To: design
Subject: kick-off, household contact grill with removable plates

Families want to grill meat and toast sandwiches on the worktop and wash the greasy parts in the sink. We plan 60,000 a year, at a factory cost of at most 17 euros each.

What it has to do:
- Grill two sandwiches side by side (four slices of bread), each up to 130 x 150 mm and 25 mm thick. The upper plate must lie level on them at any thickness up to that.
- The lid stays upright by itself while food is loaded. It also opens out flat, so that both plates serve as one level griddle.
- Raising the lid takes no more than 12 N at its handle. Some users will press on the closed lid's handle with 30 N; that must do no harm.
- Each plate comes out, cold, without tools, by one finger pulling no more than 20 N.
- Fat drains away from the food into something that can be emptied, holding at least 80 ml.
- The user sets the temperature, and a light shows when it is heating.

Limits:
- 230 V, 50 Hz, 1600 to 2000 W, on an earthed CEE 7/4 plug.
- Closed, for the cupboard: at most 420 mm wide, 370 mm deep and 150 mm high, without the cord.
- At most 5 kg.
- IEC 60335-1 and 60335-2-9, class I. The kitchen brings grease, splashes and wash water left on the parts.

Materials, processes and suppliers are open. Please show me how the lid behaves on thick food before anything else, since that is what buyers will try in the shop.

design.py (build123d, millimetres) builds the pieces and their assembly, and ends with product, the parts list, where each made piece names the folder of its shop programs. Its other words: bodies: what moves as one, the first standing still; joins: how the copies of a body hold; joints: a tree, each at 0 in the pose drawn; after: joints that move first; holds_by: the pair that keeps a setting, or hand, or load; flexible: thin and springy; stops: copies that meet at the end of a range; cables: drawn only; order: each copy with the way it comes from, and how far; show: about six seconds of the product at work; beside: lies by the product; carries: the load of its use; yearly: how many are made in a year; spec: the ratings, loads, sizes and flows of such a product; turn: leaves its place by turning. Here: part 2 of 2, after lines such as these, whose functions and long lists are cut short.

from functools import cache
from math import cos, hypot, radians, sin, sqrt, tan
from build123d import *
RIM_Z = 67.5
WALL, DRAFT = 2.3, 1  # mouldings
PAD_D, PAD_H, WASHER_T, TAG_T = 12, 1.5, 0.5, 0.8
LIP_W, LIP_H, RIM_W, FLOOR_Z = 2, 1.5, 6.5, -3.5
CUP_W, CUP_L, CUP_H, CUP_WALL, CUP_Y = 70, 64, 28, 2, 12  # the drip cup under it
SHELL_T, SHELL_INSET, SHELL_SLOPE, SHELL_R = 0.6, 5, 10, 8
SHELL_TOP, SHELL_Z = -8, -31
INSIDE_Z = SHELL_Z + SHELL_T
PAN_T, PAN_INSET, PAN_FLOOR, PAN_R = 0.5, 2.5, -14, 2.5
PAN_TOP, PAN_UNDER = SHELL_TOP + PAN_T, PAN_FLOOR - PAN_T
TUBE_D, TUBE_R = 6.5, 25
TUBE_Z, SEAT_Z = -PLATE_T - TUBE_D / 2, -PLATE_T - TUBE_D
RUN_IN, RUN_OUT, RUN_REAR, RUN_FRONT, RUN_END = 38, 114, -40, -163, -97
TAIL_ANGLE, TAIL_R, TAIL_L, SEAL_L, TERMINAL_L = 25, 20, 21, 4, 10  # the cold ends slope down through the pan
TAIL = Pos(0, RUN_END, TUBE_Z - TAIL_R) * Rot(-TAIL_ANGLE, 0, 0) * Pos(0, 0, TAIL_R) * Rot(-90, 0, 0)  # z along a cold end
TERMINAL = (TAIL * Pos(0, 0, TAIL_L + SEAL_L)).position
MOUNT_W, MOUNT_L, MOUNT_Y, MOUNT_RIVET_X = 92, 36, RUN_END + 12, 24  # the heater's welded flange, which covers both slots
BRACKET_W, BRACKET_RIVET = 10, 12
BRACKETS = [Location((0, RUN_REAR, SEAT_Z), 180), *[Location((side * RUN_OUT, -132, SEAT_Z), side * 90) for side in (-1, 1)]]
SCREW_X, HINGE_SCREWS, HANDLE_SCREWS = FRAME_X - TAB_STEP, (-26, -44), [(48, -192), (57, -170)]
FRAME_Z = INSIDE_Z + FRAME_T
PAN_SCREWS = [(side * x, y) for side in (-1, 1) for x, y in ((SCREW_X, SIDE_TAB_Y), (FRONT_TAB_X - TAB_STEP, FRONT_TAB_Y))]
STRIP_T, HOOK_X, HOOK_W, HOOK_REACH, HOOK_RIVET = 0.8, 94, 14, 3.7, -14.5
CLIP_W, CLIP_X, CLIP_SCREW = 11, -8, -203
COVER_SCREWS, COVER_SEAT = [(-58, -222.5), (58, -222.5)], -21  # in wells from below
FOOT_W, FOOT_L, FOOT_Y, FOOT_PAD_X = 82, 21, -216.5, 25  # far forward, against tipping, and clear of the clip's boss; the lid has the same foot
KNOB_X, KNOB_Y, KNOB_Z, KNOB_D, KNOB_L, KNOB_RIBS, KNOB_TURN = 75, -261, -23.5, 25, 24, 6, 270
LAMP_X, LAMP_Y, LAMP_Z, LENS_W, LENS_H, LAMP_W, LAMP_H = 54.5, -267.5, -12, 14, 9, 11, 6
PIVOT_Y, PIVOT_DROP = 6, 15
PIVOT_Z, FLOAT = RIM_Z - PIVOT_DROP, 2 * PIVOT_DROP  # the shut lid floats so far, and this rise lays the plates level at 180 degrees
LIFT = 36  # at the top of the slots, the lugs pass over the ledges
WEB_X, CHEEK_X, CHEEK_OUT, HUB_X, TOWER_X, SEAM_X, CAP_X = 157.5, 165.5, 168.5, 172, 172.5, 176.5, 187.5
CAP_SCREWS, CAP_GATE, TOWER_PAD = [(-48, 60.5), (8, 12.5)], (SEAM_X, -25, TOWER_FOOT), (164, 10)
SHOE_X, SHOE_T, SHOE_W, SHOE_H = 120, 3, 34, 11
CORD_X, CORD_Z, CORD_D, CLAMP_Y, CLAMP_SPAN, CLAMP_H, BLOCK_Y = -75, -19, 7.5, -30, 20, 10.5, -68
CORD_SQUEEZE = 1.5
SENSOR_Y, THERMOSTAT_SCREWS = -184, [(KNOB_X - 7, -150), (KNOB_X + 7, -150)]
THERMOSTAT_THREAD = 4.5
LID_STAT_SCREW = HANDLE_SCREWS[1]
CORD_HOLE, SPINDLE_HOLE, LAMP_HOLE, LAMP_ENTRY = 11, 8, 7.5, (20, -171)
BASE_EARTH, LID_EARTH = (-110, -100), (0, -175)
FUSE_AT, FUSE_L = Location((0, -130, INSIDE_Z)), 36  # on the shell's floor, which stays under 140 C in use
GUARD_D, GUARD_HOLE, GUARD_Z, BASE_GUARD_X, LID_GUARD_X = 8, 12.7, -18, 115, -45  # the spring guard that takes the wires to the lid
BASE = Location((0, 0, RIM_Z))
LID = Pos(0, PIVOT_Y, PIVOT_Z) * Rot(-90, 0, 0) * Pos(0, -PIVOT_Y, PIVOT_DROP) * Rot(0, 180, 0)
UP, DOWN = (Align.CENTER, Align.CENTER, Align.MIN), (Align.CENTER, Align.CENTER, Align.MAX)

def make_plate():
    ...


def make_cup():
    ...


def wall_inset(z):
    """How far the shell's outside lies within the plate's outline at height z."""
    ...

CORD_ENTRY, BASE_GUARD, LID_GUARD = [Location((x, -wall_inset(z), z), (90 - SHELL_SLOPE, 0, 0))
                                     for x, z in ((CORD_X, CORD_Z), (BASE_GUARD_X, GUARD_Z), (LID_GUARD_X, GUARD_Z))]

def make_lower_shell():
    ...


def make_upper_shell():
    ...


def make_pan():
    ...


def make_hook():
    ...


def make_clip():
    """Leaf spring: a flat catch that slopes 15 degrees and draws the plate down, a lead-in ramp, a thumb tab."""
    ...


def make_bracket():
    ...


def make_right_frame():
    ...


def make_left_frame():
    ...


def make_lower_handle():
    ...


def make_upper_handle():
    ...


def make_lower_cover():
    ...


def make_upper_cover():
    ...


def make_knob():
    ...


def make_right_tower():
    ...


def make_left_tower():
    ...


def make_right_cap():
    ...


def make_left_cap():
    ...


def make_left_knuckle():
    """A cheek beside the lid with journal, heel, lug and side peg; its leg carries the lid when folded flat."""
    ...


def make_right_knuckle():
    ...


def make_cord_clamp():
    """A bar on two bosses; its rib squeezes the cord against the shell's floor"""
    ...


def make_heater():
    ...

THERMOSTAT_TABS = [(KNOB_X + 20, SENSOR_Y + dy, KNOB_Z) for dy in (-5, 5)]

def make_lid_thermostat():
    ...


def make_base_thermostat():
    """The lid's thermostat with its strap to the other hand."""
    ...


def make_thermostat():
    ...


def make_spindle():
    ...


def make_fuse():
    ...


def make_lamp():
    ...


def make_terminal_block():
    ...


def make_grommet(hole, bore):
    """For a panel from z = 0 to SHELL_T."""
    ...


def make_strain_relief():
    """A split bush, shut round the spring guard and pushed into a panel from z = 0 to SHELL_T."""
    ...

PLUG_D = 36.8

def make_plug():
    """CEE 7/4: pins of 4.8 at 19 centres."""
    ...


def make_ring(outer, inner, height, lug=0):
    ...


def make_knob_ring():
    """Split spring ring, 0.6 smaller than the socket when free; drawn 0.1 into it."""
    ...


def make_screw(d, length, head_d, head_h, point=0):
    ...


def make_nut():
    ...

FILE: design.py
def make_rivet(grip):
    with BuildPart() as rivet:
        with BuildSketch(Plane.XZ):
            with BuildLine():
                RadiusArc((0, 1.8), (2.65, 0), 2.85)
                Polyline((2.65, 0), (1.5, 0), (1.5, -grip), (2.65, -grip))
                RadiusArc((2.65, -grip), (0, -grip - 1.8), 2.85)
                Line((0, -grip - 1.8), (0, 1.8))
            make_face()
        revolve(axis=Axis.Z)
    return rivet.part

def make_pad():
    with BuildPart() as pad:
        Cone(PAD_D / 2 - 1, PAD_D / 2, PAD_H, align=DOWN)
    return pad.part


HALVES, SIDES, OVER = (BASE, LID), (-1, 1), Rot(180, 0, 0)
FRONT = Rot(90, 0, 0)  # turns z toward the user
KNOB_AT = BASE * Pos(KNOB_X, KNOB_Y, KNOB_Z) * FRONT
EARTHS = [BASE * Pos(*BASE_EARTH, INSIDE_Z), LID * Pos(*LID_EARTH, INSIDE_Z)]
SHOE_SEATS = [half * Pos(side * SCREW_X, y, SHELL_Z - SHOE_T) * OVER for half in HALVES for side in SIDES for y in HINGE_SCREWS]
NUT_SEATS = [(EARTHS[0], WASHER_T + 2 * TAG_T), (EARTHS[1], WASHER_T + TAG_T), (BASE * Pos(CORD_X, BLOCK_Y, SHELL_Z) * OVER, 0)]
HEATER_EARTHS = [half * Pos(0, MOUNT_Y, SEAT_Z - PAN_T) * OVER for half in HALVES]
# One handle screw in each half also holds a fixed thermostat's strap, on the left in the base
HANDLE_SEATS = [half * Pos(side * x, y, FRAME_Z + (TAG_T if (x, y) == LID_STAT_SCREW and side == (1 if half is LID else -1) else 0))
                for half in HALVES for side in SIDES for x, y in HANDLE_SCREWS]
PLUG_AT = Location((215, 150, PLUG_D / 2), (90, 0, 0))  # lies behind the grill

if __name__ == "__main__":
    plate, pan, heater, bracket, hook, clip = make_plate(), make_pan(), make_heater(), make_bracket(), make_hook(), make_clip()
    rivet, pad, nut = make_rivet(STRIP_T + PAN_T), make_pad(), make_nut()
    m4_short, m4 = [make_screw(4, length, 8, 3.1) for length in (6, 8)]
    tapping, tapping_long = [make_screw(3.5, length, 6.6, 2.9, point=2.8) for length in (9.5, 13)]
    washer, spring_washer, tag = make_ring(8, 4.3, WASHER_T), make_ring(9, 4.3, WASHER_T), make_ring(8, 4.3, TAG_T, lug=13)
    assembly = Compound(children=[
        *[half * plate for half in HALVES],  # Plate
        BASE * make_lower_shell(),  # Lower shell-1
        LID * make_upper_shell(),  # Upper shell-1
        *[half * pan for half in HALVES],  # Reflector pan
        *[half * heater for half in HALVES],  # Heater
        *[half * at * bracket for half in HALVES for at in BRACKETS],  # Heater bracket
        BASE * FUSE_AT * bracket,  # Fuse clamp-1
        *[at * make_strain_relief() for at in (BASE * BASE_GUARD, LID * LID_GUARD)],  # Harness clamp
        *[half * Pos(side * HOOK_X, 0) * hook for half in HALVES for side in SIDES],  # Rear hook
        *[half * Pos(CLIP_X, 0) * clip for half in HALVES],  # Front clip
        *[half * make_left_frame() for half in HALVES],  # Left frame
        *[half * make_right_frame() for half in HALVES],  # Right frame
        BASE * make_lower_handle(),  # Lower handle-1
        BASE * make_lower_cover(),  # Lower handle cover-1
        LID * make_upper_handle(),  # Upper handle-1
        LID * make_upper_cover(),  # Upper handle cover-1
        make_left_tower(),  # Left tower-1
        make_right_tower(),  # Right tower-1
        make_left_cap(),  # Left tower cap-1
        make_right_cap(),  # Right tower cap-1
        LID * make_left_knuckle(),  # Left knuckle-1
        LID * make_right_knuckle(),  # Right knuckle-1
        KNOB_AT * make_knob(),  # Knob-1
        KNOB_AT * Pos(0, 0, 1) * make_knob_ring(),  # Knob ring-1
        BASE * make_thermostat(),  # Thermostat-1
        KNOB_AT * make_spindle(),  # Thermostat spindle-1
        LID * make_lid_thermostat(),  # Lid thermostat-1
        BASE * make_base_thermostat(),  # Base thermostat-1
        BASE * FUSE_AT * make_fuse(),  # Thermal fuse-1
        BASE * Pos(LAMP_X, LAMP_Y, LAMP_Z) * FRONT * make_lamp(),  # Lamp-1
        BASE * Pos(CORD_X, BLOCK_Y, INSIDE_Z) * make_terminal_block(),  # Terminal block-1
        BASE * Pos(CORD_X, CLAMP_Y, INSIDE_Z) * make_cord_clamp(),  # Cord clamp-1
        BASE * CORD_ENTRY * make_grommet(CORD_HOLE, CORD_D),  # Cord grommet-1
        BASE * Pos(*LAMP_ENTRY, SHELL_Z) * make_grommet(LAMP_HOLE, 4.5),  # Lamp wire grommet-1
        PLUG_AT * make_plug(),  # Plug-1
        Pos(0, CUP_Y) * make_cup(),  # Drip cup-1
        *[half * Pos(side * FOOT_PAD_X, FOOT_Y, PAD_H - RIM_Z) * pad for half in HALVES for side in SIDES],  # Foot pad
        *[Pos(side * TOWER_PAD[0], TOWER_PAD[1], PAD_H) * pad for side in SIDES],  # Foot pad
        *[half * at * Pos(0, BRACKET_RIVET, STRIP_T) * rivet for half in HALVES for at in BRACKETS],  # Rivet
        *[half * Pos(side * HOOK_X, HOOK_RIVET, PAN_TOP + STRIP_T) * rivet for half in HALVES for side in SIDES],  # Rivet
        *[half * Pos(side * MOUNT_RIVET_X, MOUNT_Y, SEAT_Z + STRIP_T) * rivet for half in HALVES for side in SIDES],  # Rivet
        BASE * FUSE_AT * Pos(0, BRACKET_RIVET, STRIP_T) * make_rivet(STRIP_T + SHELL_T),  # Fuse rivet-1
        *[at * Pos(0, 0, -PAN_T - STRIP_T) * OVER * m4 for at in HEATER_EARTHS],  # Heater earth screw
        *[at * tag for at in HEATER_EARTHS],  # Pan earth terminal
        *[at * Pos(0, 0, TAG_T) * washer for at in HEATER_EARTHS],  # Heater earth washer
        *[at * Pos(0, 0, TAG_T + WASHER_T) * nut for at in HEATER_EARTHS],  # Heater earth nut
        *[half * Pos(x, y, PAN_FLOOR) * m4_short for half in HALVES for x, y in PAN_SCREWS],  # Pan screw
        *[at * Pos(0, 0, WASHER_T) * m4 for at in SHOE_SEATS],  # Hinge screw
        *[at * spring_washer for at in SHOE_SEATS],  # Spring washer
        *[at * Pos(0, 0, z) * spring_washer for at, z in NUT_SEATS],  # Spring washer
        *[at * Pos(0, 0, z + WASHER_T) * nut for at, z in NUT_SEATS],  # Nut
        *[BASE * Pos(x, y, SHELL_Z) * OVER * m4_short for x, y in THERMOSTAT_SCREWS],  # Thermostat screw
        BASE * Pos(CORD_X, BLOCK_Y, INSIDE_Z + 3) * m4,  # Block screw-1
        *[at * Pos(0, 0, -SHELL_T) * OVER * m4 for at in EARTHS],  # Earth screw
        *[at * washer for at in EARTHS],  # Toothed washer
        *[at * Pos(0, 0, WASHER_T) * tag for at in EARTHS],  # Earth ring terminal
        EARTHS[0] * Pos(0, 0, WASHER_T + TAG_T) * Rot(0, 0, 180) * tag,  # Earth ring terminal-3
        *[at * tapping_long for at in HANDLE_SEATS],  # Handle screw
        *[half * Pos(x, y, COVER_SEAT - WALL) * OVER * tapping for half in HALVES for x, y in COVER_SCREWS],  # Cover screw
        *[half * Pos(CLIP_X, CLIP_SCREW, INSIDE_Z) * tapping_long for half in HALVES],  # Clip screw
        *[Pos(side * TOWER_X, y, z) * Rot(0, -side * 90, 0) * tapping for side in SIDES for y, z in CAP_SCREWS],  # Cap screw
        *[BASE * Pos(CORD_X + side * CLAMP_SPAN / 2, CLAMP_Y, SHELL_Z) * OVER * tapping for side in SIDES],  # Clamp screw
    ])


def copies(name, *numbers):
    return [f"{name}-{n}" for n in numbers or (1,)]


def put(names, way, travel=40):
    return {"put": names, "from": way, "travel": travel}


def place(half, *point):
    return [round(v, 2) for v in (half * Pos(*point)).position]


def way(half, *direction):
    return [round(v, 3) for v in (half * Pos(*direction)).position - half.position]


def wire(colour, *stations, d=2.4):
    """A lead through stations (half, point, direction)."""
    return {"d": d, "finish": colour, "through": [["lid" if half is LID else "base", place(half, *at), way(half, *along)]
                                                  for half, at, along in stations]}


X, Y, Z, MX, MY, MZ = (1, 0, 0), (0, 1, 0), (0, 0, 1), (-1, 0, 0), (0, -1, 0), (0, 0, -1)
WIRE_Z, CORD_LOW = -26, INSIDE_Z + (CORD_D - CORD_SQUEEZE) / 2  # the leads lie near the shells' floors, away from the pans
RIGHT_TAB, LEFT_TAB = [(side * RUN_IN, TERMINAL.Y + TERMINAL_L - 2, TERMINAL.Z) for side in (1, -1)]
LIVE_IN, LIVE_OUT, NEUTRAL_IN, NEUTRAL_OUT = [(BASE, (CORD_X + x, BLOCK_Y + y, INSIDE_Z + 7), MY) for x in (-9.5, 9.5) for y in (6, -6)]
BASE_TAG, LID_TAG = [(x, y + 12, INSIDE_Z + 2.5) for x, y in (BASE_EARTH, LID_EARTH)]
BOND_TAG = (BASE_EARTH[0], BASE_EARTH[1] - 12, INSIDE_Z + 3.3)  # the cord's earth core has a terminal of its own
PAN_TAG = (0, MOUNT_Y - 12, SEAT_Z - PAN_T - 2)
CORD_END = (BASE, (CORD_X, BLOCK_Y + 20, -23), MY)
BASE_STAT_TABS = [(-x, y, z) for x, y, z in THERMOSTAT_TABS]


def through_guard(across=0, up=0, inside=11):
    """Out through the base's strain relief, in a slack loop behind the hinge, and in through the lid's."""
    return [*[(BASE, place(BASE_GUARD, across, up, z), way(BASE_GUARD, *MZ)) for z in (inside, -4)],
            (BASE, (84, 22 - across, -53 + up), MX),
            *[(LID, place(LID_GUARD, across, up, z), way(LID_GUARD, *Z)) for z in (-4, inside)]]


CORD_LOOPS = [(165, 245, MX), (-35, 245, MX), (CORD_X, 205, MY), (-35, 165, X), (110, 165, X), (145, 130, MY), (110, 95, MX),
              (-35, 95, MX), (CORD_X, 55, MY)]

CABLES = [
    # Heat-proof cord H05SS-F, 3 x 1 mm2, 1 m long, and its cores
    wire("black silicone", (PLUG_AT, (0, 0, -48), MZ), *[(BASE, (x, y, CORD_D / 2 - RIM_Z), along) for x, y, along in CORD_LOOPS],
         (BASE, (CORD_X, -wall_inset(CORD_Z), CORD_Z), MY), (BASE, (CORD_X, CLAMP_Y, CORD_LOW), MY), CORD_END, d=CORD_D),
    wire("brown silicone", CORD_END, LIVE_IN),
    wire("blue silicone", CORD_END, NEUTRAL_IN),
    wire("green-yellow silicone", CORD_END, (BASE, (-100, -60, WIRE_Z), (-1, -1, 0)), (BASE, BASE_TAG, MY)),
    # Live: block, fixed thermostat, thermal fuse, knob's thermostat, both heaters in parallel; the lid's has a fixed thermostat of its own.
    # Glass-braided silicone wire
    # The leads end in crimped nickel-plated receptacles and splices, which are not drawn
    wire("brown silicone", LIVE_OUT, (BASE, (-92, -128, -20), MY), (BASE, (-100, -150, -22), MY), (BASE, BASE_STAT_TABS[1], X)),
    wire("brown silicone", (BASE, BASE_STAT_TABS[0], MX), (BASE, (-112, -175, -25), Y), (BASE, (-60, -142, -28), X),
         (BASE * FUSE_AT, (-FUSE_L / 2, 0, TUBE_D / 2), X)),
    wire("brown silicone", (BASE * FUSE_AT, (FUSE_L / 2, 0, TUBE_D / 2), X), (BASE, (88, -134, WIRE_Z), (1, -0.5, 0)),
         (BASE, (112, -175, -25), MY), (BASE, THERMOSTAT_TABS[0], MX)),
    wire("red silicone", (BASE, THERMOSTAT_TABS[1], X), (BASE, (100, -150, -22), Y), (BASE, (68, -60, WIRE_Z), Y),
         (BASE, (52, -36, WIRE_Z), MX), (BASE, RIGHT_TAB, MY)),
    wire("red silicone", (BASE, RIGHT_TAB, Y), (BASE, (60, -30, -23), X), (BASE, (100, -36, -22), X), *through_guard(across=-1.3, up=0.8),
         (LID, (-52, -34, -23), (-0.5, -1, -0.3)), (LID, (-60, -90, WIRE_Z), MY), (LID, (0, -130, WIRE_Z), X),
         (LID, (112, -170, -25), MY), (LID, THERMOSTAT_TABS[0], MX)),
    wire("red silicone", (LID, THERMOSTAT_TABS[1], X), (LID, (100, -150, -22), Y), (LID, (68, -60, WIRE_Z), Y),
         (LID, (52, -36, WIRE_Z), MX), (LID, RIGHT_TAB, MY)),
    # Neutral
    wire("blue silicone", NEUTRAL_OUT, (BASE, (-56, -88, WIRE_Z), X), (BASE, (-52, -48, WIRE_Z), Y), (BASE, LEFT_TAB, MY)),
    wire("blue silicone", (BASE, LEFT_TAB, Y), (BASE, (0, -26, WIRE_Z), X), (BASE, (100, -42, WIRE_Z), X), *through_guard(across=1.3, up=0.8),
         (LID, (-41, -34, -21), MY), (LID, LEFT_TAB, MY)),
    # Earth bonds to the lid's shell, and to a stud through each heater's flange and pan
    wire("green-yellow silicone", (BASE, BOND_TAG, MY), (BASE, (-90, -126, -28), X), (BASE, (0, -106, -28), X), (BASE, (108, -60, -27), Y),
         *through_guard(up=-1.5), (LID, (-68, -70, -28), MY), (LID, (-20, -140, -28), (1, -1, 0)), (LID, LID_TAG, MY)),
    wire("green-yellow glass-fibre", (BASE, BOND_TAG, MY), (BASE, (-90, -132, -24), X), (BASE, (-20, -114, -22), X), (BASE, PAN_TAG, Y)),
    wire("green-yellow glass-fibre", (LID, LID_TAG, Y), (LID, (0, -125, -22), Y), (LID, PAN_TAG, Y)),
    # A close-wound spring guard, lined with a glass-fibre sleeve, comes on the harness and covers the three leads; 135 mm hang free
    wire("stainless steel", *through_guard(inside=9), d=GUARD_D),

    # The lamp lies across the heaters.
    *[wire(colour, *start, (BASE, (LAMP_ENTRY[0] + dx / 2, LAMP_ENTRY[1] + 18, -21), MY), (BASE, (LAMP_ENTRY[0] + dx / 2, LAMP_ENTRY[1], SHELL_Z), MZ),
           (BASE, (32 + dx, -207, -38), (1, -1, 0)), (BASE, (LAMP_X + dx, -234, -22), (1, -1, 1)), (BASE, (LAMP_X + 2 + dx, LAMP_Y + 16, LAMP_Z), MY), d=1.6)
      for colour, dx, start in (("red silicone", 2, [(BASE, THERMOSTAT_TABS[1], X), (BASE, (80, -138, -20), MX)]),
                                ("blue silicone", -2, [NEUTRAL_OUT, (BASE, (-20, -142, WIRE_Z), X)]))],
]


def half_steps(n):
    """The steps that base (1) and lid (2) share: handle and frames, earth, pan, plate."""
    half, name = HALVES[n - 1], ("Lower", "Upper")[n - 1]
    up, down, pair = way(half, *Z), way(half, *MZ), (2 * n - 1, 2 * n)
    three, four = range(3 * n - 2, 3 * n + 1), range(4 * n - 3, 4 * n + 1)
    # The lamp goes in with its leads on, and they are laid in the open bowl before its cover is fitted.
    lamp, grommet = ([put(copies("Lamp"), MY)], [put(copies("Lamp wire grommet"), Z)]) if n == 1 else ([], [])
    shell_steps = [
        {"group": f"{name} handle unit", "steps": [
            {"put": copies(f"{name} handle")}, *lamp, put(copies(f"{name} handle cover"), up), put(copies("Cover screw", *pair), down),
            put(copies("Front clip", n), up), put(copies("Foot pad", *pair), down)]},
        {"put": copies(f"{name} shell")}, *grommet,
        put(copies("Earth screw", n), down), put(copies("Toothed washer", n), up),
        *[put(copies("Earth ring terminal", k), up) for k in ((1, 3), (2,))[n - 1]],
        put(copies("Spring washer", 8 + n), up), put(copies("Nut", n), up),
        put([f"@{name} handle unit"], down, 60), put(copies("Clip screw", n), up),
        put(copies("Left frame", n) + copies("Right frame", n), up), put(copies(("Base thermostat", "Lid thermostat")[n - 1]), up),
        put(copies("Handle screw", *four), up)]
    pan_steps = [
        put(copies("Harness clamp", n), way(half * (BASE_GUARD, LID_GUARD)[n - 1], *MZ), 15),
        {"group": f"{name} pan unit", "steps": [
            {"put": copies("Reflector pan", n)}, put(copies("Heater", n), way(half * TAIL, *MZ), 70), put(copies("Heater bracket", *three), up),
            put(copies("Rear hook", *pair), up), put(copies("Rivet", *three, *[k + more for k in pair for more in (6, 10)]), up),
            put(copies("Heater earth screw", n), up),
            *[put(copies(piece, n), down) for piece in ("Pan earth terminal", "Heater earth washer", "Heater earth nut")]]},
        put([f"@{name} pan unit"], up), put(copies("Pan screw", *four), up)]
    plate_step = {"put": copies("Plate", n), "turn": {"at": place(half, 0, -HOOK_REACH, -LIP_H), "axis": way(half, *MX), "angle": 8},
                  "path": [way(half, 0, -4.3, 0.6), way(half, 0, -40, 60)]}
    return shell_steps, pan_steps, plate_step


def shoe_screws(side, *numbers):
    return [put(copies(name, *numbers), side) for name in ("Spring washer", "Hinge screw")]


(BASE_SHELL, BASE_PAN, BASE_PLATE), (LID_SHELL, LID_PAN, LID_PLATE) = half_steps(1), half_steps(2)
NYLON = {"material": "PA6-GF30 V0", "finish": "#222222 plastic"}
BRIGHT = {"material": "stainless steel 304", "finish": "stainless steel"}
ZINC = {"material": "galvanised steel DX51D", "finish": "zinc steel"}
CREAM = {"material": "steel DC01", "finish": "#ebe9de paint"}
THERMOSTAT = {"bought": "adjustable bimetal thermostat 250 V 16 A, off to 250 C, with 6 mm flatted spindle"}

product = {
    "name": "Contact grill",
    "yearly": 60000,
    "pieces": {
        # PTFE on its face, heat-proof black on its back, bare where it lies on the earthed heater
        "Plate": {"folder": "plate", "material": "aluminium A380", "finish": "#1b1b1b paint"},
        "Lower shell": {"folder": "lower_shell", **CREAM},
        "Upper shell": {"folder": "upper_shell", **CREAM},
        "Reflector pan": {"folder": "reflector_pan", "material": "stainless steel 430", "finish": "stainless steel"},
        "Heater bracket": {"folder": "saddle_bracket", **BRIGHT},
        "Fuse clamp": {"folder": "saddle_bracket", **BRIGHT, "flexible": True},
        "Rear hook": {"folder": "rear_hook", **BRIGHT, "flexible": True},  # its tongue is sprung on to the plate's rim
        "Front clip": {"folder": "front_clip", **BRIGHT, "flexible": True},
        "Left frame": {"folder": "left_frame", **ZINC},
        "Right frame": {"folder": "right_frame", **ZINC},
        **{name: {"folder": name.lower().replace(" ", "_"), **NYLON} for name in (
            "Lower handle", "Lower handle cover", "Upper handle", "Upper handle cover", "Left tower", "Right tower",
            "Left tower cap", "Right tower cap", "Left knuckle", "Right knuckle", "Knob", "Drip cup")},
        "Cord clamp": {"folder": "cord_clamp", "material": "PPS-GF40", "finish": "black plastic"},
        "Heater": {"bought": "tubular heating element 230 V 900 W, 6.5 mm stainless sheath, with welded fixing flange",
                   "material": "stainless steel 304", "finish": "dark grey steel", "grams": 130},
        "Thermostat": {**THERMOSTAT, "finish": "zinc steel", "grams": 25, "threads": [
            {"male": False, "d": 4, "pitch": 0.7, "from": [x, y, INSIDE_Z], "to": [x, y, INSIDE_Z + THERMOSTAT_THREAD]}
            for x, y in THERMOSTAT_SCREWS]},
        "Thermostat spindle": {**THERMOSTAT, "finish": "brass", "grams": 20},
        "Lid thermostat": {"bought": "fixed bimetal thermostat 250 V 16 A, opens at 260 C, self-resetting", "finish": "zinc steel", "grams": 18},
        "Base thermostat": {"bought": "fixed bimetal thermostat 250 V 16 A, opens at 260 C, self-resetting, strap to the other hand",
                            "finish": "zinc steel", "grams": 18},
        "Thermal fuse": {"bought": "thermal fuse 250 V 16 A 184 C in a glass-silicone sleeve", "material": "silicone", "finish": "white rubber", "grams": 3},
        "Lamp": {"bought": "neon indicator lamp 230 V 0.3 W with resistor, snap-in", "finish": "#4a1418 plastic", "material": "PC", "grams": 3},
        "Terminal block": {"bought": "porcelain terminal block, 2 poles, 250 V 16 A", "finish": "white ceramic", "material": "porcelain", "grams": 16},
        "Cord grommet": {"bought": "grommet 7.5 x 11", "material": "silicone", "finish": "black rubber"},
        "Lamp wire grommet": {"bought": "grommet 4.5 x 7.5", "material": "silicone", "finish": "black rubber"},
        "Harness clamp": {"bought": "strain-relief bush, split, snap-in, 8 mm in a 12.7 mm hole, PA46", "material": "PA6", "finish": "black plastic"},
        "Plug": {"bought": "earthed mains plug CEE 7/4 250 V 16 A, moulded on its cord", "finish": "black plastic", "grams": 45},
        "Foot pad": {"bought": "FOOT 12x1.5"},
        "Rivet": {"bought": "RIVET 3x1.3", **BRIGHT},
        "Fuse rivet": {"bought": "RIVET 3x1.4", **BRIGHT},
        "Pan screw": {"bought": "ISO7045 M4x6", **BRIGHT},
        "Heater earth screw": {"bought": "ISO7045 M4x8", **BRIGHT},
        "Heater earth washer": {"bought": "toothed lock washer DIN 6798 A4.3, stainless", **BRIGHT},
        "Heater earth nut": {"bought": "ISO4032 M4", **BRIGHT},
        "Nut": {"bought": "ISO4032 M4"},
        "Toothed washer": {"bought": "toothed lock washer DIN 6798 A4.3", "material": "spring steel", "finish": "zinc steel"},
        "Earth ring terminal": {"bought": "crimp ring terminal M4", "material": "brass C260", "finish": "tin"},
        "Pan earth terminal": {"bought": "crimp ring terminal M4, nickel-plated steel, 340 C", "material": "steel DC01", "finish": "nickel"},
        "Spring washer": {"bought": "DIN137 M4"},
        "Knob ring": {"bought": "knob spring clip, split compression ring for a 9.4 mm hub", "material": "spring steel", "finish": "zinc steel",
                      "flexible": True},
        **{f"{use} screw": {"bought": size} for size, uses in (
            ("ISO7045 M4x6", ("Thermostat",)), ("ISO7045 M4x8", ("Hinge", "Block", "Earth")),
            ("TAPPING 3.5x9.5", ("Cap", "Clamp", "Cover")), ("TAPPING 3.5x13", ("Handle", "Clip"))) for use in uses},
    },
    "bodies": {
        "base": ["Lower shell-1"],
        "lid": ["Upper shell-1", "Plate-2", "Reflector pan-2", "Heater-2", "Front clip-2", "Upper handle-1", "Upper handle cover-1",
                "Left knuckle-1", "Right knuckle-1", "Earth screw-2", "Toothed washer-2", "Earth ring terminal-2", "Nut-2", "Clip screw-2",
                *copies("Heater bracket", 4, 5, 6), *copies("Rivet", 4, 5, 6, 9, 10, 13, 14), "Harness clamp-2", "Lid thermostat-1",
                "Heater earth screw-2", "Pan earth terminal-2", "Heater earth washer-2", "Heater earth nut-2", *copies("Cover screw", 3, 4),
                "Left frame-2", "Right frame-2", "Spring washer-10", *copies("Rear hook", 3, 4), *copies("Foot pad", 3, 4),
                *[c for name in ("Pan screw", "Hinge screw", "Spring washer", "Handle screw") for c in copies(name, 5, 6, 7, 8)]],
        "knob": ["Knob-1", "Knob ring-1", "Thermostat spindle-1"],
    },
    "joins": [
        ["Plate-1", "Front clip-1", "snap"], ["Plate-2", "Front clip-2", "snap"],
        # The knob is pushed on; what holds it is its ring, which clamps the slit socket on the spindle
        ["Knob-1", "Thermostat spindle-1", "press"], ["Knob ring-1", "Knob-1", "clamp"],
        ["Lamp-1", "Lower handle-1", "snap"], ["Thermal fuse-1", "Fuse clamp-1", "clamp"],
        ["Cord grommet-1", "Lower shell-1", "snap"], ["Lamp wire grommet-1", "Lower shell-1", "snap"],
        ["Harness clamp-1", "Lower shell-1", "snap"], ["Harness clamp-2", "Upper shell-1", "snap"],
        *[[f"Foot pad-{n}", f"{on}-1", "glue"] for n, on in enumerate(
            ("Lower handle", "Lower handle", "Upper handle", "Upper handle", "Left tower", "Right tower"), 1)],
    ],
    "joints": [
        # The lid shuts without a lift and then floats; only folding back and the raised position need the whole lift
        # A hand swings it, and it falls shut by its weight. It is kept only where the heels catch on the towers (upright)
        {"name": "lid", "type": "turn-slide", "on": "base", "moves": "lid", "at": [0, PIVOT_Y, PIVOT_Z], "axis": Z, "about": X,
         "range": {"slide": [0, LIFT], "turn": [-90, 90]}, "after": {"lid.slide": LIFT}, "holds_by": ["Right knuckle-1", "Right tower-1"]},
        {"name": "heat", "type": "hinge", "on": "base", "moves": "knob", "at": place(KNOB_AT, 0, 0, 0), "axis": Y,
         "range": [-KNOB_TURN / 2, KNOB_TURN / 2], "holds_by": ["Thermostat spindle-1", "Thermostat-1"]},
    ],
    "stops": [
        {"joint": "lid.slide", "at": 0, "between": ["Right knuckle-1", "Right tower-1"]},
        {"joint": "lid.slide", "at": LIFT, "between": ["Right knuckle-1", "Right tower-1"]},
        # Raised, the lugs lie on the ledges; let down, the plates' rims meet instead
        {"joint": "lid.turn", "at": 90, "between": ["Right knuckle-1", "Right tower-1"]},
        # Folded back, the heels stop under the ledges; the lid then sinks on to its foot and legs, level with the base.
        {"joint": "lid.turn", "at": -90, "between": ["Right knuckle-1", "Right tower-1"]},
    ],
    "cables": CABLES,
    "order": [
        {"group": "lid", "steps": [
            *LID_SHELL, put(copies("Left knuckle"), MX), put(copies("Right knuckle"), X), *shoe_screws(Y, 5, 6, 7, 8), *LID_PAN]},
        *[{"group": f"{side} tower unit", "steps": [
            {"put": copies(f"{side} tower")}, put(copies(f"{side} tower cap"), out), put(copies("Cap screw", 2 * n - 1, 2 * n), back),
            put(copies("Foot pad", 4 + n), MZ)]} for n, side, out, back in ((1, "Left", MX, X), (2, "Right", X, MX))],
        *BASE_SHELL,
        put(copies("Cord grommet"), Y), *[put(copies(name), Z) for name in ("Thermal fuse", "Fuse clamp", "Fuse rivet")],
        {"put": ["Thermostat-1", "Thermostat spindle-1"], "path": [[0, 80, 0], [0, 0, 40]]}, put(copies("Thermostat screw", 1, 2), MZ),
        put(copies("Terminal block"), Z), put(copies("Block screw"), Z), put(copies("Spring washer", 11), MZ), put(copies("Nut", 3), MZ),
        put(copies("Plug"), Y), put(copies("Cord clamp"), Z), put(copies("Clamp screw", 1, 2), MZ),
        put(["@Left tower unit"], MX, 70), *shoe_screws(MZ, 1, 2),
        {"put": ["@lid"], "path": [[7.5, 0, 0], [0, 100, 0]]},
        put(["@Right tower unit"], X, 70), *shoe_screws(MZ, 3, 4),
        {"group": "knob unit", "steps": [{"put": copies("Knob")}, put(copies("Knob ring"), Y)]},
        # The lid's leads and their guard go in through the base's rear wall; the split bush is then shut round them.
        *BASE_PAN, put(["@knob unit"], MY), BASE_PLATE, LID_PLATE, put(copies("Drip cup"), Y, 80),
    ],
    "show": [
        {"move": {"heat": 120}, "seconds": 0.8}, {"light": True, "seconds": 0.3},
        {"move": {"lid.turn": 90}, "seconds": 1.2}, {"move": {"lid.slide": FLOAT - 1}, "seconds": 0.5}, {"move": {"lid.slide": 0}, "seconds": 0.4},
        {"move": {"lid.turn": 0}, "seconds": 1}, {"move": {"lid.slide": LIFT}, "seconds": 0.4}, {"move": {"lid.turn": -90}, "seconds": 1.2},
        {"move": {"lid.slide": FLOAT}, "seconds": 0.2},
    ],
    "beside": ["Drip cup-1"],
    "carries": [{"on": ["Plate-1"], "newtons": 160}],  # the lid and a hand on its handle, levered on to thick food
    "spec": {"volts": 230, "watts": 1800, "hot": {"Heater-1": 700, "Heater-2": 700}},  # the sheaths, while they heat
}
